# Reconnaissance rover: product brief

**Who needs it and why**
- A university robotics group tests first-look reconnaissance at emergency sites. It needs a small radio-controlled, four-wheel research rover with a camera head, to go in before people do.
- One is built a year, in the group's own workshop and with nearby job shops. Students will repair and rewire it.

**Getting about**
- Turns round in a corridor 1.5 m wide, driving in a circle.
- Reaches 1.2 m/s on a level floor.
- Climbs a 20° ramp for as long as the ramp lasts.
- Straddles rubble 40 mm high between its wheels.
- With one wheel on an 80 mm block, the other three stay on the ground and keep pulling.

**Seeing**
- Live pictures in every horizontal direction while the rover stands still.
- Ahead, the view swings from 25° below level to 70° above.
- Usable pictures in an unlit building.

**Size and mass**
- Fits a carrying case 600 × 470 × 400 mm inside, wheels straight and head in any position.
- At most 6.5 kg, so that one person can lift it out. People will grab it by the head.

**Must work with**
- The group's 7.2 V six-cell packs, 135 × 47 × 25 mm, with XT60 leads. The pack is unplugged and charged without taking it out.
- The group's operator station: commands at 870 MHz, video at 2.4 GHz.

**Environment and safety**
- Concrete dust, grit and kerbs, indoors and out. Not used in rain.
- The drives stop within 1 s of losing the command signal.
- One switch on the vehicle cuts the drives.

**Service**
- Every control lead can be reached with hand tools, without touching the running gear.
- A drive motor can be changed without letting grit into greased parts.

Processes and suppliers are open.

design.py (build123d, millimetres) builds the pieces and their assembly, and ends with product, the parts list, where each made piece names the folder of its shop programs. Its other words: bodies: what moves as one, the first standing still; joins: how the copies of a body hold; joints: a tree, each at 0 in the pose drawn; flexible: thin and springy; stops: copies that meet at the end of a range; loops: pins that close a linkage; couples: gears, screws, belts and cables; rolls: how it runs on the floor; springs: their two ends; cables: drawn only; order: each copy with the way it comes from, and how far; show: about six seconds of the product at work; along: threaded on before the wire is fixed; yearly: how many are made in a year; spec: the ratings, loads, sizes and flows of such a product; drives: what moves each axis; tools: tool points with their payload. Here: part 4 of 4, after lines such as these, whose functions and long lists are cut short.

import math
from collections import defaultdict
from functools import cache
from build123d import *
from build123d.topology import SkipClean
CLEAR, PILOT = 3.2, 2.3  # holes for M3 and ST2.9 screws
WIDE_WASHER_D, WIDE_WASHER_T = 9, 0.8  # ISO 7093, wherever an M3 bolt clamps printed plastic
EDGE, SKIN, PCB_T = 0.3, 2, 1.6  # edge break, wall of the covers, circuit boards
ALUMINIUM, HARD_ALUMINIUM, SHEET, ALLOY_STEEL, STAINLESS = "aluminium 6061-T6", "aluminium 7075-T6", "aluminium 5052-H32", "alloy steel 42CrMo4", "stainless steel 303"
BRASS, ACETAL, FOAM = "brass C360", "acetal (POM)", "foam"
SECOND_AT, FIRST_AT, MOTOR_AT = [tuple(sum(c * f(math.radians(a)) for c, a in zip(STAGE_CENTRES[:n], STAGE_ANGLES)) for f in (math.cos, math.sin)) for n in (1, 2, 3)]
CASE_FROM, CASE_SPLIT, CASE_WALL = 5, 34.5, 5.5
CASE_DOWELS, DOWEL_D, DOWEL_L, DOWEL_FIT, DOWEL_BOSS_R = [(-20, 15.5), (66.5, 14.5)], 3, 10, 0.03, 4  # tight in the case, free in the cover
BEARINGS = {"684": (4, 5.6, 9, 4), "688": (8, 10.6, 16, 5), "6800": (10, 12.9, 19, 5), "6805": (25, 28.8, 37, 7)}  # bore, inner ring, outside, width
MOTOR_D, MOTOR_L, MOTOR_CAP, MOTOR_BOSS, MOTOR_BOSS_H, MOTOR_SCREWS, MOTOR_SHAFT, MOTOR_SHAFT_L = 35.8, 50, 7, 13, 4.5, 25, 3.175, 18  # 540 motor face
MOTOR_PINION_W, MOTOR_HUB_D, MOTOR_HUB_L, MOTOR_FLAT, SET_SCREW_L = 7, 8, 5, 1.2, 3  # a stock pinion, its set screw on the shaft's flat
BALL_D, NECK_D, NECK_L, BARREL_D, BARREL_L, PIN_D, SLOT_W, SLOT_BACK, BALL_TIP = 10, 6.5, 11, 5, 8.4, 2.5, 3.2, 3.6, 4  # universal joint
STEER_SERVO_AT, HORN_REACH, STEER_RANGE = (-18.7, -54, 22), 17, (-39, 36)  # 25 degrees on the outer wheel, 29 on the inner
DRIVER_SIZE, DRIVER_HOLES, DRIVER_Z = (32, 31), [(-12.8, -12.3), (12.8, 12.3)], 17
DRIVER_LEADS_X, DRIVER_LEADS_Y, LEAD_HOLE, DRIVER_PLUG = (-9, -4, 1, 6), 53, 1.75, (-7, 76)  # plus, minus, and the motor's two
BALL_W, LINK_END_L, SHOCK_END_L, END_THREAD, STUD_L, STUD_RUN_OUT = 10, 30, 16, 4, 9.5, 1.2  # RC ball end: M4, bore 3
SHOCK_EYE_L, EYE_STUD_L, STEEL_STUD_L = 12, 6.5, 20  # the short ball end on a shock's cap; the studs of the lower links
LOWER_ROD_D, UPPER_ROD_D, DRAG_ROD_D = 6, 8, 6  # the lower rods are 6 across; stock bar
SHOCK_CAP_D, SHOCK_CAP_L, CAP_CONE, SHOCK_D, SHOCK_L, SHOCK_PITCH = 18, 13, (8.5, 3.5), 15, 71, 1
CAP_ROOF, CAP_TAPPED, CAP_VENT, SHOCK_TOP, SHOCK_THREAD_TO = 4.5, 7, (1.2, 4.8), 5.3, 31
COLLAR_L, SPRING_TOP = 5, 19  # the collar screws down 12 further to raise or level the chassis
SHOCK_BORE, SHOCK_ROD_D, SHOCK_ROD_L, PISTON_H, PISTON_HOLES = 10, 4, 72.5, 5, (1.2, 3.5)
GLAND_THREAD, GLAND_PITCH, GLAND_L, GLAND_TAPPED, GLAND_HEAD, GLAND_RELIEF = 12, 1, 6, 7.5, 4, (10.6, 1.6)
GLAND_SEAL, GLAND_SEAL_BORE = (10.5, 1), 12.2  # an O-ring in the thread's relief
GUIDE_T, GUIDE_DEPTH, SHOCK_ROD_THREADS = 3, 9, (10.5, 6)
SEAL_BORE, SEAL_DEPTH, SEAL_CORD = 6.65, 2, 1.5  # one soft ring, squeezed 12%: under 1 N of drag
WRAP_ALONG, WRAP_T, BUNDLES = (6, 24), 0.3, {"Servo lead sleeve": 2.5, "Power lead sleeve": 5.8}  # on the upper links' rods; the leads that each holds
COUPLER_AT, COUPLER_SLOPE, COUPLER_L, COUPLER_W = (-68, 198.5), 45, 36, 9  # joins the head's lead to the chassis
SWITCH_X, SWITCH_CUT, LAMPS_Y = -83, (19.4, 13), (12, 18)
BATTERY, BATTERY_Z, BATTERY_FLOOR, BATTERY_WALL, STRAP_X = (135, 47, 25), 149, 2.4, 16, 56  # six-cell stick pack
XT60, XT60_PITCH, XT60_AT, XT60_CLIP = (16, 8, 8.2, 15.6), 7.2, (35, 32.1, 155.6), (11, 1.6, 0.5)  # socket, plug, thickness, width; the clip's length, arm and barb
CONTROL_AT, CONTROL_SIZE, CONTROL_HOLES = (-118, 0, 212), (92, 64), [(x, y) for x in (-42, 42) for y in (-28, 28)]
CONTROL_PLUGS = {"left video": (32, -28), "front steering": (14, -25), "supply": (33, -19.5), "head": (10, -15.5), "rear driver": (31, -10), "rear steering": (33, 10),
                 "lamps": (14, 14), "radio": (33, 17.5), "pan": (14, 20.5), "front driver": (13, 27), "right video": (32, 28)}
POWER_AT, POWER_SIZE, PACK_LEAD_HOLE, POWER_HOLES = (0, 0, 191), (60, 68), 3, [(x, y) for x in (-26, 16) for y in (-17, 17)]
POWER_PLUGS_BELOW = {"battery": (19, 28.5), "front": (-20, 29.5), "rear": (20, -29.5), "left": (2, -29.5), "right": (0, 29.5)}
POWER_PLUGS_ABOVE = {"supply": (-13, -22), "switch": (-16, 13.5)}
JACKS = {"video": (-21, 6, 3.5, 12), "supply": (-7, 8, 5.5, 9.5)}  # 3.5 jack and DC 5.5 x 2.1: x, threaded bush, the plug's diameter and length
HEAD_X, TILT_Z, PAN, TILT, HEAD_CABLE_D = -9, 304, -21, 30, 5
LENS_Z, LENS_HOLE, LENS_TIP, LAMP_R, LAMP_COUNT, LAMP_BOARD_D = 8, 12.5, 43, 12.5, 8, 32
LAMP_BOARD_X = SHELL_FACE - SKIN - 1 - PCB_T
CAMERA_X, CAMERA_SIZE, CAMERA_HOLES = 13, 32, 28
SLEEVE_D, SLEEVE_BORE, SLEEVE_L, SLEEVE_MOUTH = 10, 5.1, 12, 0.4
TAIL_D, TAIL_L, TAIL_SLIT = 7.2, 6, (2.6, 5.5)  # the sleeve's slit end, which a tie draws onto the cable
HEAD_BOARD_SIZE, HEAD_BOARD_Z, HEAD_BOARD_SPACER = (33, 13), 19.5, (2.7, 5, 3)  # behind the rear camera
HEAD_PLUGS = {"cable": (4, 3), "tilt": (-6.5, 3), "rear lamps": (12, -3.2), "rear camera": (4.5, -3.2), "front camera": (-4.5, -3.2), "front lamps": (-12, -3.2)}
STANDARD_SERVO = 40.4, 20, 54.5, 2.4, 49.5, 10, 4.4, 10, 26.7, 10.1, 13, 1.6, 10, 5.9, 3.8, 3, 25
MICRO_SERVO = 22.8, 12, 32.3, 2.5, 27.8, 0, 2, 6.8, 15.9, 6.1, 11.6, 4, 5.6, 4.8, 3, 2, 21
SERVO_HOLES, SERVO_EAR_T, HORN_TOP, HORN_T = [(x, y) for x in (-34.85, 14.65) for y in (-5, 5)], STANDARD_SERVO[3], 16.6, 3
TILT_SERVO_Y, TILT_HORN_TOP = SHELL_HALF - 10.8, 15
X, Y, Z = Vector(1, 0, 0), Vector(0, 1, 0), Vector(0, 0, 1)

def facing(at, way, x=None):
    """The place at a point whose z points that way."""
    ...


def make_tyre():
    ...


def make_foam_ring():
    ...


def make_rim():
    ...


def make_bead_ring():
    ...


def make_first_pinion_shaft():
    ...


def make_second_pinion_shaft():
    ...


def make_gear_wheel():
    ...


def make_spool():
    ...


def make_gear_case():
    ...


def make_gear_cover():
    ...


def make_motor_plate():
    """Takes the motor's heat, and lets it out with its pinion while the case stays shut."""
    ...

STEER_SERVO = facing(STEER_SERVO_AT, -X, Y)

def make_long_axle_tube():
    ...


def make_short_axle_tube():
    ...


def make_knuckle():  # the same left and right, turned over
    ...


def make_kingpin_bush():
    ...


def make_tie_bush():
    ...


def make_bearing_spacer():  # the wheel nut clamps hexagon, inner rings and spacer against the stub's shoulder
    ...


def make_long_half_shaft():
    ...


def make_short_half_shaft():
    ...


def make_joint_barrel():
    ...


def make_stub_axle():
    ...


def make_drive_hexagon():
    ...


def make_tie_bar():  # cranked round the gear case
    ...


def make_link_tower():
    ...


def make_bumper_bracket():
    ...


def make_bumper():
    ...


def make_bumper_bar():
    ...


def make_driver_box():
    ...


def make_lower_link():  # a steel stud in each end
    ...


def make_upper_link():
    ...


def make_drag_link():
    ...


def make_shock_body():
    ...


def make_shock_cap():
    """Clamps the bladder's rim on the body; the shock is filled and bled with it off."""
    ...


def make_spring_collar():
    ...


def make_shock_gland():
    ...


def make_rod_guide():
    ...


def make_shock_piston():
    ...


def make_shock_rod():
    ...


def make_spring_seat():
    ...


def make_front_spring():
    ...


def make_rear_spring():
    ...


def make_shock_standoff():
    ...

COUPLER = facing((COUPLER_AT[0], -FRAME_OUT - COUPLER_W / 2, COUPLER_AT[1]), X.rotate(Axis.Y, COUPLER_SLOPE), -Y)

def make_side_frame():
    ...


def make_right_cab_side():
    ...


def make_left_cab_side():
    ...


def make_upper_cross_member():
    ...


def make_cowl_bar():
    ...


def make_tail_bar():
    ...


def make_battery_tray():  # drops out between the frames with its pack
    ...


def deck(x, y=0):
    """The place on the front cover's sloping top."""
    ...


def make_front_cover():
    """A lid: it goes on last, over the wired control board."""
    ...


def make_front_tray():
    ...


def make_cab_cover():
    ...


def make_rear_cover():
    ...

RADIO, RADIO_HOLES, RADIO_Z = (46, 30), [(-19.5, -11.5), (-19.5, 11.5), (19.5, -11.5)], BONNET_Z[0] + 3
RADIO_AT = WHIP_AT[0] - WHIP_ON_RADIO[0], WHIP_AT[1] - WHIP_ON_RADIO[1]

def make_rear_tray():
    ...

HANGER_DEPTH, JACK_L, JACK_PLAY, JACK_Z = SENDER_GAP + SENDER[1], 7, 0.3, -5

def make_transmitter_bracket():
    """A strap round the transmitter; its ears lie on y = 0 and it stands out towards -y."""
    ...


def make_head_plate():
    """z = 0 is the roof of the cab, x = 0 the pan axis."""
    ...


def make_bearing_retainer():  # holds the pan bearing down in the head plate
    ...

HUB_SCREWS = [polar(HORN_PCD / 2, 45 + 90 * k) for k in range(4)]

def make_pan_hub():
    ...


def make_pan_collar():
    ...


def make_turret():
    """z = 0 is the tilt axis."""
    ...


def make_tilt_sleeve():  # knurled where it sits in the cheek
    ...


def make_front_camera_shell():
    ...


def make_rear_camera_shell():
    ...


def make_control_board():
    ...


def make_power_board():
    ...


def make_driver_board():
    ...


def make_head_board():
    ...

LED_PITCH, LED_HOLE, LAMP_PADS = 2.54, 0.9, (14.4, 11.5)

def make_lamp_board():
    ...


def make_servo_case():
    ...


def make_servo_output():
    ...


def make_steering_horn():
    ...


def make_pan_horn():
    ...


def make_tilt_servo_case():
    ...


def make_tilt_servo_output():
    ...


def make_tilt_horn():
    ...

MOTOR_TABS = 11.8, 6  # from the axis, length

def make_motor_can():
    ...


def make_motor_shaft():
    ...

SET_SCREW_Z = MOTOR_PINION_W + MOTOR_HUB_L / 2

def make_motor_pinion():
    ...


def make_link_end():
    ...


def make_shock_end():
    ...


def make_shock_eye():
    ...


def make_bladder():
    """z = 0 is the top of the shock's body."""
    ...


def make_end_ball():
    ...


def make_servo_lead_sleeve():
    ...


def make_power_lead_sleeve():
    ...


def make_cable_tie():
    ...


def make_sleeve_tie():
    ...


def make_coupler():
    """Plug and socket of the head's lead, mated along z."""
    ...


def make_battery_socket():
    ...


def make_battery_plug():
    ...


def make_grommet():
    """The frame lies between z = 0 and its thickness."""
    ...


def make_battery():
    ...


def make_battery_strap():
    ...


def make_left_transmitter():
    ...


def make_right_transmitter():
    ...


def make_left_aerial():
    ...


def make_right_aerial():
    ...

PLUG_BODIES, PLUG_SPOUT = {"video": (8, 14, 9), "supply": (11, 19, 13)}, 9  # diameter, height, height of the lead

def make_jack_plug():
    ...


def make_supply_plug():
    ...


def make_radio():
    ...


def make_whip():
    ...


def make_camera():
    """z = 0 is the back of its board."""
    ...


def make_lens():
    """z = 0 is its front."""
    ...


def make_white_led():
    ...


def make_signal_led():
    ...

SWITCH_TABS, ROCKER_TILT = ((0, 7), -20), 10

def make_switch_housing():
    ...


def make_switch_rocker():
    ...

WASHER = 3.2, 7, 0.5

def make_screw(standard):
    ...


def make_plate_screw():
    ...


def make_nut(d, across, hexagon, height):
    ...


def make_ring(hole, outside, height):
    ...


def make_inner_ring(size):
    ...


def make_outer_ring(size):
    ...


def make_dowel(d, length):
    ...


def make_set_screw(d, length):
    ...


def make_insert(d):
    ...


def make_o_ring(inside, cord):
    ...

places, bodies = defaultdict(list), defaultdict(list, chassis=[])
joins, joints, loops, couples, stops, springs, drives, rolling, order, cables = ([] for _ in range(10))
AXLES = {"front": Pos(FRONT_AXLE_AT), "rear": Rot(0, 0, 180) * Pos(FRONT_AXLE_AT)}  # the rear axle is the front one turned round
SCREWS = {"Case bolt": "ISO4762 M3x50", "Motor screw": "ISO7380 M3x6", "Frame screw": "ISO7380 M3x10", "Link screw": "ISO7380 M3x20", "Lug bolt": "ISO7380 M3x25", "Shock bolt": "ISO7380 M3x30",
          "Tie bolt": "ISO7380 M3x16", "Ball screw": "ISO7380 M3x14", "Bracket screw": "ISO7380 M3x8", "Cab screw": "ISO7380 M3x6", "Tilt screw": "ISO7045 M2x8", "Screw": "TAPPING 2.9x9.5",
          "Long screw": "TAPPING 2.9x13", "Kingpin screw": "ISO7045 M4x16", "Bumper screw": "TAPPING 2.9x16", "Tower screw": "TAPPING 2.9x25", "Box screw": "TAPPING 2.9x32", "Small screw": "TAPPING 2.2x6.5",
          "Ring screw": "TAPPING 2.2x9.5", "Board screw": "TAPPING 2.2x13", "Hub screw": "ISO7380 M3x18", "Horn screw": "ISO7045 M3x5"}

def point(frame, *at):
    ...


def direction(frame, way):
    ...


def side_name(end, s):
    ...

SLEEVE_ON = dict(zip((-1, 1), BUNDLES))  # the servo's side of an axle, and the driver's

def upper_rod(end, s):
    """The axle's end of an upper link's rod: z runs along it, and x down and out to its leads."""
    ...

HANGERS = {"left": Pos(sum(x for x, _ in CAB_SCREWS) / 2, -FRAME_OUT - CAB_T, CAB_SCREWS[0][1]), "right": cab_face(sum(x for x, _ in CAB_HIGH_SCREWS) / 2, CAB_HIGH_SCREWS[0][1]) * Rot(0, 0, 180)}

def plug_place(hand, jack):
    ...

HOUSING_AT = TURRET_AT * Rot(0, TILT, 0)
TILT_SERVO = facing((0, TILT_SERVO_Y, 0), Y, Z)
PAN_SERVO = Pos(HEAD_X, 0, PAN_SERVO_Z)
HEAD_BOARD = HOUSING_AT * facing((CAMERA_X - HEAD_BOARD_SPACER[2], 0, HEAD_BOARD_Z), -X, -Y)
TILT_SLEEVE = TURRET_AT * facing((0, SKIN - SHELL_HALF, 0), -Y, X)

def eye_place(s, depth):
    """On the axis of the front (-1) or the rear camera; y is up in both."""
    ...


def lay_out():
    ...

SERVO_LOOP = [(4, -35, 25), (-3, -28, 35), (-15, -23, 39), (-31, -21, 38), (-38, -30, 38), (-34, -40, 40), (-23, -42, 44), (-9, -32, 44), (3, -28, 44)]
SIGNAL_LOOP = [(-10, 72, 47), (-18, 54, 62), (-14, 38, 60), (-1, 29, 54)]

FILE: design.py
ROUTES = {
    "plus": ([(-9, 49, 48), (-11, 29, 55), (3, 16, 53)], [(-73, 31, 154), (-36, 31, 158)]),
    "minus": ([(-6, 51, 42), (-7, 37, 49), (6, 25, 48)], [(-71, 35, 160), (-46, 35, 153), (-26, 33, 155)]),
    "motor plus": ([(3, 50, 44), (11, 34, 47), (16, 0, 38), (19, -25, 23), (23, -43, 23)], []),
    "motor minus": ([(8, 51, 43), (17, 34, 47), (22, 0, 41), (25, -30, 33), (32, -51, 36), (53, -52, 38)], []),
    "front driver": (SIGNAL_LOOP, [(-82, 29, 165), (-69, 26, 198), (-67, 26, 220), (-80, 25, 235), (-100, 27, 231)]),
    "rear driver": (SIGNAL_LOOP, [(87, -29, 164), (72, -18, 176), (40, -15, 181), (-10, -3, 181), (-53, -3, 183), (-64, 2, 199), (-65, -2, 228), (-79, -8, 231)]),
    "front steering": (SERVO_LOOP, [(-96, -29, 163), (-77, -25, 184), (-67, -25, 205), (-71, -25, 227), (-92, -25, 234)]),
    "rear steering": (SERVO_LOOP, [(91, 37, 159), (61, 15, 181), (0, 11, 181), (-52, 10, 183), (-64, 11, 201), (-65, 10, 226), (-77, 10, 230)]),
    "pack plus": ([], [(79, 10, 161), (79, 25, 160)]),
    "pack minus": ([], [(83, 6, 158), (82, 25, 153)]),
    "battery plus": ([], [(23.5, 31, 171)]),
    "battery minus": ([], [(20.5, 32, 163), (17, 30, 177)]),
    "supply": ([], [(-18, -21, 211), (-36, -20, 218), (-56, -19, 227), (-77, -19, 231)]),
    "switch in": ([], [(-76, 1, 219), (-62, 5, 220), (-46, 14, 218), (-25, 15, 210)]),
    "switch out": ([], [(-69, 0, 223), (-58, 4, 225), (-46, 13, 222), (-22, 14, 213)]),
    "green lamp": ([], [(-86, 12, 231), (-99, 12, 228)]),
    "red lamp": ([], [(-86, 18, 231), (-97, 16, 227)]),
    "pan": ([], [(10, 4, 209), (11, 17, 217), (-10, 22, 222), (-58, 22, 227), (-80, 21, 232), (-98, 21, 230)]),
    "radio": ([], [(85, 4, 206), (62, 2, 206), (42, 6, 206), (15, 24, 215), (-30, 26, 220), (-57, 18, 223), (-78, 17, 230)]),
    "left video": ([], [(-19, -103, 196), (-24, -88, 203), (-29, -72, 202), (-34, -61, 188), (-29, -55, 172), (-29, -44, 166), (-35, -32, 173), (-58, -29, 184),
                    (-64, -29, 203), (-65, -29, 226), (-78, -28, 230)]),
    "right video": ([], [(8, 100, 192), (-18, 80, 176), (-31, 58, 163), (-32, 46, 162), (-38, 34, 171), (-58, 29, 184), (-65, 30, 202), (-65, 30, 225), (-78, 29, 230)]),
    "left plus": ([], [(40, -112, 181), (40, -90, 172), (0, -62, 168), (-23, -59, 162), (-33, -60, 151), (-50, -61, 155), (-47, -63, 170), (-32, -53, 169), (-27, -34, 171), (-4, -33, 177)]),
    "left minus": ([], [(45, -111, 188), (62, -88, 189), (68, -66, 178), (62, -47, 166), (42, -39, 169), (12, -36, 172)]),
    "right supply": ([], [(-22, 104, 211), (-36, 78, 186), (-32, 56, 168), (-29, 45, 167), (-19, 37, 171), (-5, 33, 175)]),
    "head": ([], [(-39, -77, 319), (-39, -105, 295), (-46, -104, 266), (-67, -93, 251), (-83, -81, 242), (-91, -62, 226)]),
    "head inlet": ([], [(-41, -56, 169), (-29, -47, 162), (-20, -30, 169), (-24, -18, 177), (-41, -10, 182), (-57, -11, 189), (-63, -12, 196), (-71, -15, 231),
                    (-85, -16, 239), (-101, -16, 234)]),
}
RED, DARK, CREAM, BLUE, YELLOW = "#c8372d rubber", "#19191b rubber", "#e6dfd6 rubber", "#4a5fc0 rubber", "#e0a51e rubber"
SOCKET_DEPTH = 5  # a plug's leads begin this far from its board
XT30_DEPTH = 22  # the axles' leads run straight for the length of a mated XT30
CORE_D, TWIST_R, TWIST_PITCH = 1.1, 0.65, 15  # servo leads
IN_SLEEVE = {"steering": (-1, 0, 0), "driver": (1, -1.35, 0), "plus": (1, 1.1, -1.2), "minus": (1, 1.1, 1.2)}  # which upper link a lead follows, and its place in the bundle
LEADS_LEAVE = 60  # along the rod


def course(start, stations, end):
    """The way between two (body, place whose z points along the lead) through (body, point) stations; a station may give its own direction."""
    stations = [(start[0], start[1].position, direction(start[1], Z)), *stations, (end[0], end[1].position, direction(end[1], -Z))]
    chords = [(b[1] - a[1]).normalized() for a, b in zip(stations, stations[1:])]
    return [[body, at, way[0] if way else (chords[k - 1] + chords[k]).normalized()] for k, (body, at, *way) in enumerate(stations)]


def cable(d, finish, start, stations, end):
    cables.append({"d": d, "finish": finish, "through": course(start, stations, end)})


def servo_cable(start, stations, end):
    """Three cores, twisted on axle and link, and side by side across the joints and in the chassis."""
    through, middle = course(start, stations, end), []
    for (body, a, leaves), (next_body, b, arrives) in zip(through, through[1:]):
        span = Edge.make_bezier(a, a + leaves * (b - a).length / 3, b - arrives * (b - a).length / 3, b)
        twisted = body == next_body != "chassis"
        count = math.ceil(4 * span.length / TWIST_PITCH) if twisted else 1
        middle += [(body, span @ (k / count), span % (k / count), twisted * 360 * span.length / count / TWIST_PITCH) for k in range(count)]
    for k, finish in enumerate((DARK, RED, YELLOW)):
        core, across, before = [], Z.rotate(Axis((0, 0, 0), through[0][2]), 120 * k), 0
        for body, at, way, turn in [*middle, (*through[-1], 0)]:
            across = way.cross(across).cross(way).normalized()
            core.append([body, at + across * TWIST_R, (way + way.cross(across) * (bool(before or turn) * math.tau * TWIST_R / TWIST_PITCH)).normalized()])
            across, before = across.rotate(Axis((0, 0, 0), way), turn), turn
        cables.append({"d": CORE_D, "finish": finish, "through": core})


def route(name, end="front", turned=Pos()):
    on_axle, on_chassis = ROUTES[name]
    stations = [(f"{end} axle", point(AXLES[end], *at)) for at in on_axle]
    if on_axle and on_chassis:
        s, x, y = IN_SLEEVE[name.split()[-1]]
        rod = upper_rod(end, s) * Pos((UPPER_ROD_D + BUNDLES[SLEEVE_ON[s]]) / 2 + x, y)
        stations += [(f"{side_name(end, s)} upper link", point(rod, 0, 0, z), direction(rod, Z)) for z in (*WRAP_ALONG, LEADS_LEAVE)]
    return stations + [("chassis", point(turned, *at)) for at in on_chassis]


def control_plug(name, pin=0):
    return "chassis", Pos(CONTROL_AT) * Pos(*CONTROL_PLUGS[name]) * Pos(pin, 0, PCB_T + SOCKET_DEPTH)


def power_plug(name, pin=0, depth=SOCKET_DEPTH):
    if name in POWER_PLUGS_ABOVE:
        return "chassis", Pos(POWER_AT) * Pos(*POWER_PLUGS_ABOVE[name]) * Pos(pin, 0, PCB_T + SOCKET_DEPTH)
    return "chassis", Pos(POWER_AT) * Pos(*POWER_PLUGS_BELOW[name]) * facing((pin, 0, -depth), -Z)


def head_plug(name, pin=0):
    return "housing", HEAD_BOARD * Pos(*HEAD_PLUGS[name]) * Pos(pin, 0, PCB_T + SOCKET_DEPTH)


def servo_lead(place, sizes):
    return place * facing((sizes[9], 0, 4 - sizes[8]), X)


def jack_lead(hand, jack, off=0):
    return "chassis", plug_place(hand, jack) * facing((PLUG_SPOUT, off, PLUG_BODIES[jack][2]), X)


def wire_up():
    for end, at in AXLES.items():
        axle, s = f"{end} axle", 1 if end == "front" else -1
        pads = [(axle, at * Pos(x, DRIVER_LEADS_Y, DRIVER_Z + PCB_T)) for x in DRIVER_LEADS_X]
        for pole, finish, pad, pin in (("plus", RED, pads[0], -2.5), ("minus", DARK, pads[1], 2.5)):
            cup = "chassis", power_plug(end, s * pin, XT30_DEPTH)[1].position, Z
            cable(2.4, finish, pad, [*route(pole, end, Rot(0, 0, 90 - 90 * s)), cup], power_plug(end, s * pin))
        for pole, finish, pad, tab, way in (("motor plus", RED, pads[2], -1, -X), ("motor minus", DARK, pads[3], 1, Z)):
            cable(2.4, finish, pad, route(pole, end), (axle, at * facing(Vector(MOTOR_AT[0] + tab * MOTOR_TABS[0], CASE_FROM - MOTOR_L - 4, MOTOR_AT[1]) + way * (0.25 if tab < 0 else 1.8), way)))
        cable(3, DARK, (axle, at * Pos(*DRIVER_PLUG, DRIVER_Z + PCB_T + SOCKET_DEPTH)), route(f"{end} driver", end), control_plug(f"{end} driver"))
        servo_cable((axle, servo_lead(at * STEER_SERVO, STANDARD_SERVO)), route(f"{end} steering", end), control_plug(f"{end} steering"))
    for pole, finish, s in (("plus", RED, 1), ("minus", DARK, -1)):
        socket, plug = (("chassis", Pos(XT60_AT) * facing((x, 0, s * XT60_PITCH / 2), way)) for x, way in ((0, -X), (XT60[0] + XT60[1], X)))
        cable(3.2, finish, ("chassis", facing((BATTERY[0] / 2, 2.5 * s, BATTERY_Z + BATTERY[2] / 2), X)), route(f"pack {pole}"), plug)
        cable(3.2, finish, socket, route(f"battery {pole}"), power_plug("battery", s * XT60_PITCH / 2, 0))  # soldered in
        cable(2.4, finish, power_plug("supply", -2 * s), [(body, at + (0, 1.3 * s, 0)) for body, at in route("supply")], control_plug("supply", -2 * s))
    for name, x, pin in zip(("switch in", "switch out"), SWITCH_TABS[0], (-1, 1)):
        cable(1.2, RED, ("chassis", deck(SWITCH_X) * facing((x, 0, SWITCH_TABS[1]), -Z)), route(name), power_plug("switch", pin))
    for name, y, pin in zip(("green lamp", "red lamp"), LAMPS_Y, (-2, 2)):
        for lead, finish in ((-1, DARK), (1, RED)):
            cable(0.9, finish, ("chassis", deck(SWITCH_X, y) * facing((lead * LED_PITCH / 2, 0, -SKIN - 6), -Z)), [(body, at + (lead * 0.8, 0, -lead * 0.8)) for body, at in route(name)], control_plug("lamps", pin + lead))
    servo_cable(("chassis", servo_lead(PAN_SERVO, STANDARD_SERVO)), route("pan"), control_plug("pan"))
    cable(2.4, DARK, ("chassis", Pos(*RADIO_AT, RADIO_Z) * facing((-22, 0, PCB_T + 2.5), -X)), route("radio"), control_plug("radio"))
    for hand in HANGERS:
        cable(2.4, CREAM, jack_lead(hand, "video"), route(f"{hand} video"), control_plug(f"{hand} video"))
    cable(1.6, RED, jack_lead("left", "supply", -1), route("left plus"), power_plug("left", -1))
    cable(1.6, CREAM, jack_lead("left", "supply", 1), route("left minus"), power_plug("left", 1))
    cable(2.4, CREAM, jack_lead("right", "supply"), route("right supply"), power_plug("right"))
    jacket = TILT_SLEEVE * Pos(0, 0, -TAIL_L)  # the jacket ends at the sleeve's tail; the free cores beyond it take the tilt
    cable(HEAD_CABLE_D, BLUE, ("turret", jacket), [("turret", point(TILT_SLEEVE, 0, 0, SLEEVE_L), direction(TILT_SLEEVE, Z)), *route("head")], ("chassis", COUPLER * facing((0, 0, -COUPLER_L / 2), -Z)))
    cable(HEAD_CABLE_D, BLUE, ("chassis", COUPLER * Pos(0, 0, COUPLER_L / 2)), route("head inlet"), control_plug("head"))
    inside = lambda *points: [("housing", point(HOUSING_AT, *at)) for at in points]
    cable(2, DARK, ("housing", jacket * Rot(180, 0, 0)), inside((-3, -8, 5), (-6.5, -6, 13), (-4, -4.5, 20.5)), head_plug("cable"))
    cable(1, YELLOW, ("housing", servo_lead(HOUSING_AT * TILT_SERVO, MICRO_SERVO)), inside((-2, 1.5, 12), (-3, 5, 19)), head_plug("tilt"))
    for s, end, to_camera, to_lamps in ((-1, "front", [(-3, 6.5, 12)], [(-5, 14, 15), (-13.8, 18, 11), (-19.5, 17, LENS_Z)]),
                                        (1, "rear", [(-1, -6, 13), (2, -8.3, 8.8)], [(-0.5, -15, 15.5), (4, -18, 13.5), (13.8, -18, 11), (19.5, -17, LENS_Z)])):
        cable(1, DARK, head_plug(f"{end} camera"), inside(*to_camera), ("housing", eye_place(s, CAMERA_X) * facing((-9, 0, -3), -Z)))
        for k, finish, pad in zip((1, -1), (RED, DARK), LAMP_PADS):
            cable(0.9, finish, head_plug(f"{end} lamps", k / 2), inside(*[(x, y, z + k / 2) for x, y, z in to_lamps]), ("housing", eye_place(s, LAMP_BOARD_X) * facing((-pad, 0, 0), -Z)))


def copies(piece, shape):
    return [place * shape for place in places[piece]]


def screws(piece):
    return copies(piece, make_screw(SCREWS[piece]))


lay_out()
wire_up()

if __name__ == "__main__":
    assembly = Compound(children=[
        *copies("Side frame", make_side_frame()),  # Side frame
        *copies("Upper cross member", make_upper_cross_member()),  # Upper cross member
        *copies("Cowl bar", make_cowl_bar()),  # Cowl bar
        *copies("Tail bar", make_tail_bar()),  # Tail bar
        *copies("Battery tray", make_battery_tray()),  # Battery tray
        *copies("Front cover", make_front_cover()),  # Front cover
        *copies("Front tray", make_front_tray()),  # Front tray
        *copies("Rear cover", make_rear_cover()),  # Rear cover
        *copies("Rear tray", make_rear_tray()),  # Rear tray
        *copies("Cab cover", make_cab_cover()),  # Cab cover
        *copies("Left cab side", make_left_cab_side()),  # Left cab side
        *copies("Right cab side", make_right_cab_side()),  # Right cab side
        *copies("Transmitter bracket", make_transmitter_bracket()),  # Transmitter bracket
        *copies("Upper link", make_upper_link()),  # Upper link
        *copies("Lower link", make_lower_link()),  # Lower link
        *copies("Drag link", make_drag_link()),  # Drag link
        *copies("Shock standoff", make_shock_standoff()),  # Shock standoff
        *copies("Shock body", make_shock_body()),  # Shock body
        *copies("Shock cap", make_shock_cap()),  # Shock cap
        *copies("Spring collar", make_spring_collar()),  # Spring collar
        *copies("Shock gland", make_shock_gland()),  # Shock gland
        *copies("Rod guide", make_rod_guide()),  # Rod guide
        *copies("Shock rod", make_shock_rod()),  # Shock rod
        *copies("Spring seat", make_spring_seat()),  # Spring seat
        *copies("Shock piston", make_shock_piston()),  # Shock piston
        *copies("Front spring", make_front_spring()),  # Front spring
        *copies("Rear spring", make_rear_spring()),  # Rear spring
        *copies("Gear case", make_gear_case()),  # Gear case
        *copies("Gear cover", make_gear_cover()),  # Gear cover
        *copies("Motor plate", make_motor_plate()),  # Motor plate
        *copies("Spool", make_spool()),  # Spool
        *copies("Motor pinion", make_motor_pinion()),  # Motor pinion
        *copies("First pinion shaft", make_first_pinion_shaft()),  # First pinion shaft
        *copies("Second pinion shaft", make_second_pinion_shaft()),  # Second pinion shaft
        *copies("Gear wheel", make_gear_wheel()),  # Gear wheel
        *copies("Long axle tube", make_long_axle_tube()),  # Long axle tube
        *copies("Short axle tube", make_short_axle_tube()),  # Short axle tube
        *copies("Knuckle", make_knuckle()),  # Knuckle
        *copies("Stub axle", make_stub_axle()),  # Stub axle
        *copies("Long half shaft", make_long_half_shaft()),  # Long half shaft
        *copies("Short half shaft", make_short_half_shaft()),  # Short half shaft
        *copies("Joint barrel", make_joint_barrel()),  # Joint barrel
        *copies("Drive hexagon", make_drive_hexagon()),  # Drive hexagon
        *copies("Bearing spacer", make_bearing_spacer()),  # Bearing spacer
        *copies("Kingpin bush", make_kingpin_bush()),  # Kingpin bush
        *copies("Tie bush", make_tie_bush()),  # Tie bush
        *copies("Tie bar", make_tie_bar()),  # Tie bar
        *copies("Rim", make_rim()),  # Rim
        *copies("Bead ring", make_bead_ring()),  # Bead ring
        *copies("Link tower", make_link_tower()),  # Link tower
        *copies("Driver box", make_driver_box()),  # Driver box
        *copies("Bumper bracket", make_bumper_bracket()),  # Bumper bracket
        *copies("Bumper bar", make_bumper_bar()),  # Bumper bar
        *copies("Bumper", make_bumper()),  # Bumper
        *copies("Head plate", make_head_plate()),  # Head plate
        *copies("Pan hub", make_pan_hub()),  # Pan hub
        *copies("Pan collar", make_pan_collar()),  # Pan collar
        *copies("Bearing retainer", make_bearing_retainer()),  # Bearing retainer
        *copies("Turret", make_turret()),  # Turret
        *copies("Tilt sleeve", make_tilt_sleeve()),  # Tilt sleeve
        *copies("Front camera shell", make_front_camera_shell()),  # Front camera shell
        *copies("Rear camera shell", make_rear_camera_shell()),  # Rear camera shell
        *copies("Control board", make_control_board()),  # Control board
        *copies("Power board", make_power_board()),  # Power board
        *copies("Driver board", make_driver_board()),  # Driver board
        *copies("Lamp board", make_lamp_board()),  # Lamp board
        *copies("Head board", make_head_board()),  # Head board
        *copies("Tyre", make_tyre()),  # Tyre
        *copies("Foam ring", make_foam_ring()),  # Foam ring
        *copies("Link end", make_link_end()),  # Link end
        *copies("Shock end", make_shock_end()),  # Shock end
        *copies("Shock eye", make_shock_eye()),  # Shock eye
        *copies("Bladder", make_bladder()),  # Bladder
        *copies("Motor can", make_motor_can()),  # Motor can
        *copies("Motor shaft", make_motor_shaft()),  # Motor shaft
        *copies("Servo case", make_servo_case()),  # Servo case
        *copies("Servo output", make_servo_output()),  # Servo output
        *copies("Steering horn", make_steering_horn()),  # Steering horn
        *copies("Pan horn", make_pan_horn()),  # Pan horn
        *copies("Tilt servo case", make_tilt_servo_case()),  # Tilt servo case
        *copies("Tilt servo output", make_tilt_servo_output()),  # Tilt servo output
        *copies("Tilt horn", make_tilt_horn()),  # Tilt horn
        *copies("Servo lead sleeve", make_servo_lead_sleeve()),  # Servo lead sleeve
        *copies("Power lead sleeve", make_power_lead_sleeve()),  # Power lead sleeve
        *copies("Cable tie", make_cable_tie()),  # Cable tie
        *copies("Sleeve tie", make_sleeve_tie()),  # Sleeve tie
        *copies("Coupler", make_coupler()),  # Coupler
        *copies("Battery", make_battery()),  # Battery
        *copies("Battery socket", make_battery_socket()),  # Battery socket
        *copies("Battery plug", make_battery_plug()),  # Battery plug
        *copies("Battery strap", make_battery_strap()),  # Battery strap
        *copies("Switch housing", make_switch_housing()),  # Switch housing
        *copies("Switch rocker", make_switch_rocker()),  # Switch rocker
        *copies("White LED", make_white_led()),  # White LED
        *copies("Radio", make_radio()),  # Radio
        *copies("Left transmitter", make_left_transmitter()),  # Left transmitter
        *copies("Right transmitter", make_right_transmitter()),  # Right transmitter
        *copies("Left aerial", make_left_aerial()),  # Left aerial
        *copies("Right aerial", make_right_aerial()),  # Right aerial
        *copies("Jack plug", make_jack_plug()),  # Jack plug
        *copies("Supply plug", make_supply_plug()),  # Supply plug
        *copies("Camera", make_camera()),  # Camera
        *copies("Lens", make_lens()),  # Lens
        *copies("Plate screw", make_plate_screw()),  # Plate screw
        *copies("Link end ball", make_end_ball()),  # Link end ball
        *copies("Shock end ball", make_end_ball()),  # Shock end ball
        *copies("Shock eye ball", make_end_ball()),  # Shock eye ball
        *copies("Rod seal", make_o_ring(SHOCK_ROD_D, SEAL_CORD)),  # Rod seal
        *copies("Gland seal", make_o_ring(*GLAND_SEAL)),  # Gland seal
        *copies("Grommet", make_grommet()),  # Grommet
        *copies("Green lamp", make_signal_led()),  # Green lamp
        *copies("Red lamp", make_signal_led()),  # Red lamp
        *copies("Whip aerial", make_whip()),  # Whip aerial
        *copies("Lock nut", make_nut(3, 5.5, 2.4, 4)),  # Lock nut
        *copies("Wheel nut", make_nut(6, 10, 5.2, 7)),  # Wheel nut
        *copies("Jack nut", make_nut(6, 10, 3, 3)),  # Jack nut
        *copies("Supply nut", make_nut(8, 13, 4, 4)),  # Supply nut
        *copies("Washer", make_ring(*WASHER)),  # Washer
        *copies("Wide washer", make_ring(CLEAR, WIDE_WASHER_D, WIDE_WASHER_T)),  # Wide washer
        *copies("Board spacer", make_ring(*HEAD_BOARD_SPACER)),  # Board spacer
        *copies("Tray insert", make_insert(3)),  # Tray insert
        *copies("Kingpin insert", make_insert(4)),  # Kingpin insert
        *copies("Set screw", make_set_screw(3, SET_SCREW_L)),  # Set screw
        *copies("Link stud", make_set_screw(END_THREAD, STEEL_STUD_L)),  # Link stud
        *copies("Wheel washer", make_ring(6.4, 12, 1.6)),  # Wheel washer
        *copies("Joint pin", make_dowel(PIN_D, 14)),  # Joint pin
        *copies("Hexagon pin", make_dowel(PIN_D, 12)),  # Hexagon pin
        *copies("Case dowel", make_dowel(DOWEL_D, DOWEL_L)),  # Case dowel
        *copies("Tilt pin", make_dowel(DOWEL_D, DOWEL_L)),  # Tilt pin
        *copies("Bearing 684 outer ring", make_outer_ring("684")),  # Bearing 684 outer ring
        *copies("Bearing 684 inner ring", make_inner_ring("684")),  # Bearing 684 inner ring
        *copies("Bearing 688 outer ring", make_outer_ring("688")),  # Bearing 688 outer ring
        *copies("Bearing 688 inner ring", make_inner_ring("688")),  # Bearing 688 inner ring
        *copies("Bearing 6800 outer ring", make_outer_ring("6800")),  # Bearing 6800 outer ring
        *copies("Bearing 6800 inner ring", make_inner_ring("6800")),  # Bearing 6800 inner ring
        *copies("Bearing 6805 outer ring", make_outer_ring("6805")),  # Bearing 6805 outer ring
        *copies("Bearing 6805 inner ring", make_inner_ring("6805")),  # Bearing 6805 inner ring
        *screws("Case bolt"),  # Case bolt
        *screws("Motor screw"),  # Motor screw
        *screws("Frame screw"),  # Frame screw
        *screws("Link screw"),  # Link screw
        *screws("Lug bolt"),  # Lug bolt
        *screws("Shock bolt"),  # Shock bolt
        *screws("Tie bolt"),  # Tie bolt
        *screws("Ball screw"),  # Ball screw
        *screws("Bracket screw"),  # Bracket screw
        *screws("Cab screw"),  # Cab screw
        *screws("Tilt screw"),  # Tilt screw
        *screws("Screw"),  # Screw
        *screws("Long screw"),  # Long screw
        *screws("Kingpin screw"),  # Kingpin screw
        *screws("Bumper screw"),  # Bumper screw
        *screws("Tower screw"),  # Tower screw
        *screws("Box screw"),  # Box screw
        *screws("Small screw"),  # Small screw
        *screws("Ring screw"),  # Ring screw
        *screws("Board screw"),  # Board screw
        *screws("Hub screw"),  # Hub screw
        *screws("Horn screw"),  # Horn screw
    ])


# ---------------------------------------------------------------- product
def made(material, finish, *names, threads=()):
    return {name: {"folder": name.lower().replace(" ", "_"), "material": material, "finish": finish, **({"threads": threads} if threads else {})} for name in names}


def bought(name, finish, material, grams, *threads):
    return {"bought": name, "finish": finish, "material": material, "grams": grams, **({"threads": threads} if threads else {})}


def thread(male, d, pitch, start, end):
    """Between two points, or two heights on the z axis."""
    return {"male": male, "d": d, "pitch": pitch, **{key: at if isinstance(at, tuple) else (0, 0, at) for key, at in (("from", start), ("to", end))}}


def plain(value):
    if isinstance(value, dict):
        return {key: plain(item) for key, item in value.items()}
    if isinstance(value, (list, tuple, Vector)):
        return [plain(item) for item in value]
    return round(value, 5) if isinstance(value, float) else value


WHITE, BLACK, ANODISED = "#f0ebe0 plastic", "#1c1b1d plastic", "black anodised"
SERVO, MICRO = "hobby servo standard 65 g, digital, steel gears, 180 deg, 4.8 to 8.4 V, 2.5 N m at 7.2 V, stall 2.8 A", "hobby servo micro 13 g, metal gears, 0.18 N m"
MOTOR, SWITCH = "brushed DC motor 540, 45 turns, 7.2 V, 11000 rpm, stall 13 A", "rectangular rocker switch 21 x 15, cut-out 19.2 x 13, 1-pole, 10 A"
TYRE, LINK_END, SHOCK_END, SHOCK_EYE = "crawler tyre 160 x 105 for a 72 rim", "ball end M4 x 30, bore 3", "ball end M4 x 16, bore 3", "ball end M4 x 12, bore 3"
SENDER_NAME, CAMERA, XT60_PAIR = "video transmitter 2.4 GHz, 5 V 0.25 A, with aerial", "board camera 32 x 32, 5 V 0.1 A", "XT60 plug and socket, in line, 60 A"
JACK_THREADS = [thread(True, bush, 0.75, (x, -HANGER_DEPTH - JACK_L, JACK_Z), (x, -HANGER_DEPTH, JACK_Z)) for x, bush, *_ in JACKS.values()]
SHOCKS_AT_REST = {joint["name"]: 0 for joint in joints if joint["type"] == "slide"}

product = plain({
    "name": "Four-wheel-steer reconnaissance rover",
    "yearly": 1,  # a university's own research robot
    "pieces": {
        **made("ASA", WHITE, "Front cover", "Front tray", "Rear cover", "Rear tray", "Cab cover", "Driver box", "Head plate", "Turret", "Front camera shell", "Rear camera shell"),
        **made("ASA", BLACK, "Battery tray", "Long axle tube", "Short axle tube", "Knuckle", "Rim", "Bead ring", "Link tower", "Bumper bracket"),
        **made(ACETAL, BLACK, "Gear case", "Gear cover", "Rod guide"),
        **made(ACETAL, WHITE, "Tilt sleeve"),
        **made(BRASS, "brass", "Shock piston", threads=[thread(False, SHOCK_ROD_D, 0.7, 0, PISTON_H)]),
        **made(SHEET, ANODISED, "Side frame", "Left cab side", "Right cab side", "Transmitter bracket", "Motor plate"),
        **made(SHEET, "aluminium", "Bumper", "Tie bar", "Bearing retainer"),
        **made(ALUMINIUM, "aluminium", "Upper cross member", "Upper link", "Drag link", "Shock standoff", "Bumper bar", "Drive hexagon", "Pan hub", "Pan collar"),
        **made(HARD_ALUMINIUM, "aluminium", "Bearing spacer"),
        # The robot slides over kerbs on its lower links.
        **made(HARD_ALUMINIUM, "aluminium", "Lower link"),
        **made(ALUMINIUM, ANODISED, "Cowl bar", "Tail bar", "Spring seat"),
        **made(ALUMINIUM, ANODISED, "Shock body", threads=[thread(False, GLAND_THREAD, GLAND_PITCH, -SHOCK_L, GLAND_TAPPED - SHOCK_L), thread(True, SHOCK_D, SHOCK_PITCH, CAP_TAPPED - SHOCK_CAP_L - 0.5, -SHOCK_THREAD_TO)]),
        **made(ALUMINIUM, ANODISED, "Shock cap", threads=[thread(False, SHOCK_D, SHOCK_PITCH, -SHOCK_CAP_L, CAP_TAPPED - SHOCK_CAP_L)]),
        **made(ALUMINIUM, ANODISED, "Spring collar", threads=[thread(False, SHOCK_D, SHOCK_PITCH, -SPRING_TOP, COLLAR_L - SPRING_TOP)]),
        **made(BRASS, "brass", "Shock gland", threads=[thread(True, GLAND_THREAD, GLAND_PITCH, GLAND_L, GLAND_RELIEF[1])]),
        **made(BRASS, "brass", "Kingpin bush", "Tie bush"),
        **made(STAINLESS, "stainless steel", "Shock rod", threads=[thread(True, SHOCK_ROD_D, 0.7, SHOCK_ROD_L, SHOCK_ROD_L - SHOCK_ROD_THREADS[1])]),
        **made(ALLOY_STEEL, "steel", "Spool", "First pinion shaft", "Second pinion shaft", "Gear wheel", "Stub axle", "Long half shaft", "Short half shaft", "Joint barrel"),
        **made("spring steel", "#1f6fd6 paint", "Front spring", "Rear spring"),
        **made(FOAM, "grey foam", "Foam ring"),
        **made("FR4", "green plastic", "Control board", "Power board", "Driver board", "Lamp board", "Head board"),
        "Tyre": bought(TYRE, "#2a2626 rubber", "rubber", 230),
        "Link end": bought(LINK_END, BLACK, "PA6", 1.6, thread(False, END_THREAD, 0.7, STUD_RUN_OUT - LINK_END_L, STUD_L + 0.6 - LINK_END_L)),
        "Link end ball": bought(LINK_END, "steel", "steel", 1.2),
        "Shock end": bought(SHOCK_END, BLACK, "PA6", 0.8, thread(False, END_THREAD, 0.7, STUD_RUN_OUT - SHOCK_END_L, STUD_L + 0.6 - SHOCK_END_L)),
        "Shock end ball": bought(SHOCK_END, "steel", "steel", 1.2),
        "Shock eye": bought(SHOCK_EYE, BLACK, "PA6", 0.6, thread(False, END_THREAD, 0.7, STUD_RUN_OUT - SHOCK_EYE_L, EYE_STUD_L + 0.6 - SHOCK_EYE_L)),
        "Shock eye ball": bought(SHOCK_EYE, "steel", "steel", 1.2),
        "Bladder": bought("shock bladder 13.6 x 9.5, NBR", "black rubber", "rubber", 0.3),
        "Rod seal": bought("O-ring 4 x 1.5, silicone 50 Shore", "#c8372d rubber", "silicone", 0.04),
        "Gland seal": {"bought": "ORING 10.5x1"},
        "Grommet": {**bought("rubber grommet for a 20 mm hole, 20 x 15, 3 mm panel", "black rubber", "rubber", 2.17), "flexible": True},
        "Motor can": bought(MOTOR, "chrome", "steel", 158, *[thread(False, 3, 0.5, (s * MOTOR_SCREWS / 2, 0, 0), (s * MOTOR_SCREWS / 2, 0, -3.5)) for s in (-1, 1)]),
        "Motor shaft": bought(MOTOR, "steel", "steel", 1.1),
        "Motor pinion": bought("pinion module 0.8, 12 teeth, bore 3.175, hardened steel, M3 hub", "blackened steel", "steel", 4.7, thread(False, 3, 0.5, (MOTOR_HUB_D / 2, 0, SET_SCREW_Z), (MOTOR_SHAFT / 2, 0, SET_SCREW_Z))),
        "Servo case": bought(SERVO, BLACK, "PA6", 63.8),
        "Servo output": bought(SERVO, "brass", "brass", 1.2, thread(False, 3, 0.5, HORN_TOP - 1.2, HORN_TOP - 6)),
        "Steering horn": bought("aluminium servo arm, 25 teeth, M3 at 17", ANODISED, "aluminium", 2, thread(False, 3, 0.5, (0, HORN_REACH, HORN_TOP), (0, HORN_REACH, HORN_TOP - HORN_T - 1))),
        "Pan horn": bought("aluminium servo disc 20, 25 teeth, four M3 on 14", "aluminium", "aluminium", 2.6, *[thread(False, 3, 0.5, (*at, HORN_TOP), (*at, HORN_TOP - HORN_T)) for at in HUB_SCREWS]),
        "Tilt servo case": bought(MICRO, BLACK, "PA6", 12),
        "Tilt servo output": bought(MICRO, "brass", "brass", 0.6, thread(False, 2, 0.4, TILT_HORN_TOP - 1.2, TILT_HORN_TOP - 5.2)),
        "Tilt horn": bought("micro servo arm 18, 21 teeth", WHITE, "acetal", 0.3),
        "Battery": bought("NiMH battery pack 7.2 V 4.2 Ah, six cells, with XT60 lead", BLACK, "steel", 400),
        **{name: bought(XT60_PAIR, "#e5b818 plastic", "PA6", 3.5) for name in ("Battery socket", "Battery plug")},
        "Coupler": bought("in-line plug and socket, 8 poles, 1.5 A, latching", "clear", "PC", 4),
        **{name: {**bought("glue-lined heat-shrink sleeve 19 x 18", BLACK, "PVC", 0.3), "flexible": True} for name in BUNDLES},
        **{name: bought("cable tie 2.5 x 100", BLACK, "PA6", 0.2) for name in ("Cable tie", "Sleeve tie")},
        "Battery strap": {**bought("hook-and-loop strap 16 x 200", "black fabric", "fabric", 3), "flexible": True},
        "Switch housing": bought(SWITCH, BLACK, "PA6", 3),
        "Switch rocker": bought(SWITCH, BLACK, "PA6", 1),
        "Green lamp": {"bought": "LED 3", "finish": "#5dbb63 plastic"},
        "Red lamp": {"bought": "LED 3", "finish": "#d2452f plastic"},
        "White LED": {"bought": "LED 5", "finish": "clear"},
        "Radio": bought("radio modem module 870 MHz, 5 V 0.1 A", "green plastic", "FR4", 9),
        "Whip aerial": bought("quarter-wave whip aerial 870 MHz", BLACK, "copper", 1),
        **{f"{hand} transmitter": bought(SENDER_NAME, "#2e2d30 plastic", "ABS", 55, *JACK_THREADS) for hand in ("Left", "Right")},
        **{f"{hand} aerial": bought(SENDER_NAME, BLACK, "rubber", 4) for hand in ("Left", "Right")},
        "Jack plug": bought("right-angle jack plug 3.5", BLACK, "PVC", 3),
        "Supply plug": bought("right-angle DC plug 5.5 x 2.1", BLACK, "PVC", 4),
        "Camera": bought(CAMERA, "green plastic", "FR4", 9, thread(False, 12, 0.5, LAMP_BOARD_X - CAMERA_X, LAMP_BOARD_X - CAMERA_X - 8)),
        "Lens": bought("board lens M12 x 0.5, 3.6 mm", BLACK, "ABS", 5, thread(True, 12, 0.5, LAMP_BOARD_X - 5 - LENS_TIP, -12)),
        "Plate screw": bought("countersunk tapping screw ISO 7050 ST2.9 x 9.5", "zinc steel", "steel", 0.4, thread(True, 2.9, -1.1, -9.5, -1.4)),
        "Lock nut": {"bought": "ISO10511 M3"},
        "Wheel nut": {"bought": "ISO7040 M6"},
        "Jack nut": {"bought": "ISO4035 M6x0.75"},
        "Supply nut": {"bought": "ISO4035 M8x0.75"},
        "Tray insert": {"bought": "INSERT M3x6"},
        "Kingpin insert": {"bought": "INSERT M4x8"},
        "Set screw": {"bought": "ISO4026 M3x3"},
        "Link stud": {"bought": "ISO4026 M4x20"},
        "Board spacer": bought("round spacer M2.5 x 3, bore 2.7, outside 5, nylon", WHITE, "PA6", 0.048),
        "Wide washer": bought("large or penny washer ISO7093 M3, 9 x 0.8, zinc steel", "blackened steel", "mild steel", 0.35),
        "Washer": {"bought": "ISO7089 M3"},
        "Wheel washer": {"bought": "ISO7089 M6"},

        "Joint pin": bought("hardened dowel pin 2.5 m6 x 14, steel, ISO 8734", "steel", "steel", 0.54),
        "Hexagon pin": bought("hardened dowel pin 2.5 m6 x 12, steel, ISO 8734", "steel", "steel", 0.46),
        **{name: bought("hardened dowel pin 3 m6 x 10, steel, ISO 8734", "steel", "steel", 0.55) for name in ("Case dowel", "Tilt pin")},
        **{f"Bearing {size} {ring} ring": {"bought": f"BEARING {size}"} for size in BEARINGS for ring in ("outer", "inner")},
        **{name: {"bought": standard, **({} if name == "Kingpin screw" else {"finish": "blackened steel"})} for name, standard in SCREWS.items()},
    },
    "bodies": bodies,
    "joins": joins,
    "joints": joints,  # kingpins, tie bars, barrels, cross pins and balls have no range here: they swing only as far as their loops let them
    "stops": stops,
    "loops": loops,
    "couples": couples,
    "springs": springs,
    "drives": drives,
    "tools": [{"on": "Lens-1", "at": eye_place(-1, LENS_TIP).position, "payload_kg": 0}],
    # Rails: 7.2 V from the pack (36 A with every motor stalled, which pulls a tired pack down to 5.6 V) through its XT60 to the power board. There it parts into three branches,
    #   each with a blade fuse and a MOSFET of 2 milliohms that the rocker switches, so that the rocker cuts every drive: 15 A for each axle (leads of 1 mm2), 10 A for the rest.
    #   The three large servos (2.8 A peak each) run on the 7.2 V. 5 V 5 A from the control board's converter: tilt servo 0.8 A, lamps 0.3 A, controller, radio and cameras 0.4 A.
    #   5 V 0.5 A for each transmitter from a low-drop regulator on the power board, which also limits its current.
    # Drive motors, 13 A peak each: a VNH5019 on each axle, fed by "plus" and "minus" (XT30), commanded by "front driver" and "rear driver"; "motor plus" and "motor minus" to the tabs.
    #   The controller reads each bridge's current, throttles a motor that stays over 7 A for two seconds, and holds its rms current over any minute to the rated 4 A.
    # Steering and pan servos: their own three-core leads to the control board. Tilt servo, cameras and LED rings: a lead each to the head board, and from there the eight cores of
    #   the blue head cable, through the tilt sleeve and the coupler to the control board.
    # Video transmitters: 5 V into the DC socket, video from the control board into the 3.5 jack. Radio: "radio".
    # With the stick centred, and 0.5 s after the last command, the bridges short both motors. That is a crawler's drag brake; it is no parking brake.
    "cables": cables,
    "order": order,
    "rolls": {"along": -X, "wheels": rolling},
    "show": [{"move": {**SHOCKS_AT_REST, "front steering": 35, "rear steering": 35, "pan": 70, "tilt": -45}, "seconds": 1},
             {"move": {**SHOCKS_AT_REST, "front steering": -35, "rear steering": -35, "pan": -50, "tilt": 10}, "seconds": 1.5},
             {"move": {**SHOCKS_AT_REST, "front steering": 0, "rear steering": 0, "pan": 0, "tilt": 0}, "seconds": 0.8},
             {"move": {**SHOCKS_AT_REST, "front left shock": 28, "front right shock": 12.2}, "seconds": 0.7},
             {"move": SHOCKS_AT_REST, "seconds": 0.5},
             {"move": {**SHOCKS_AT_REST, "roll": 300}, "seconds": 1.5}],
    "spec": {"size": [540, 420, 330], "grams": 4900, "volts": 7.2},
})
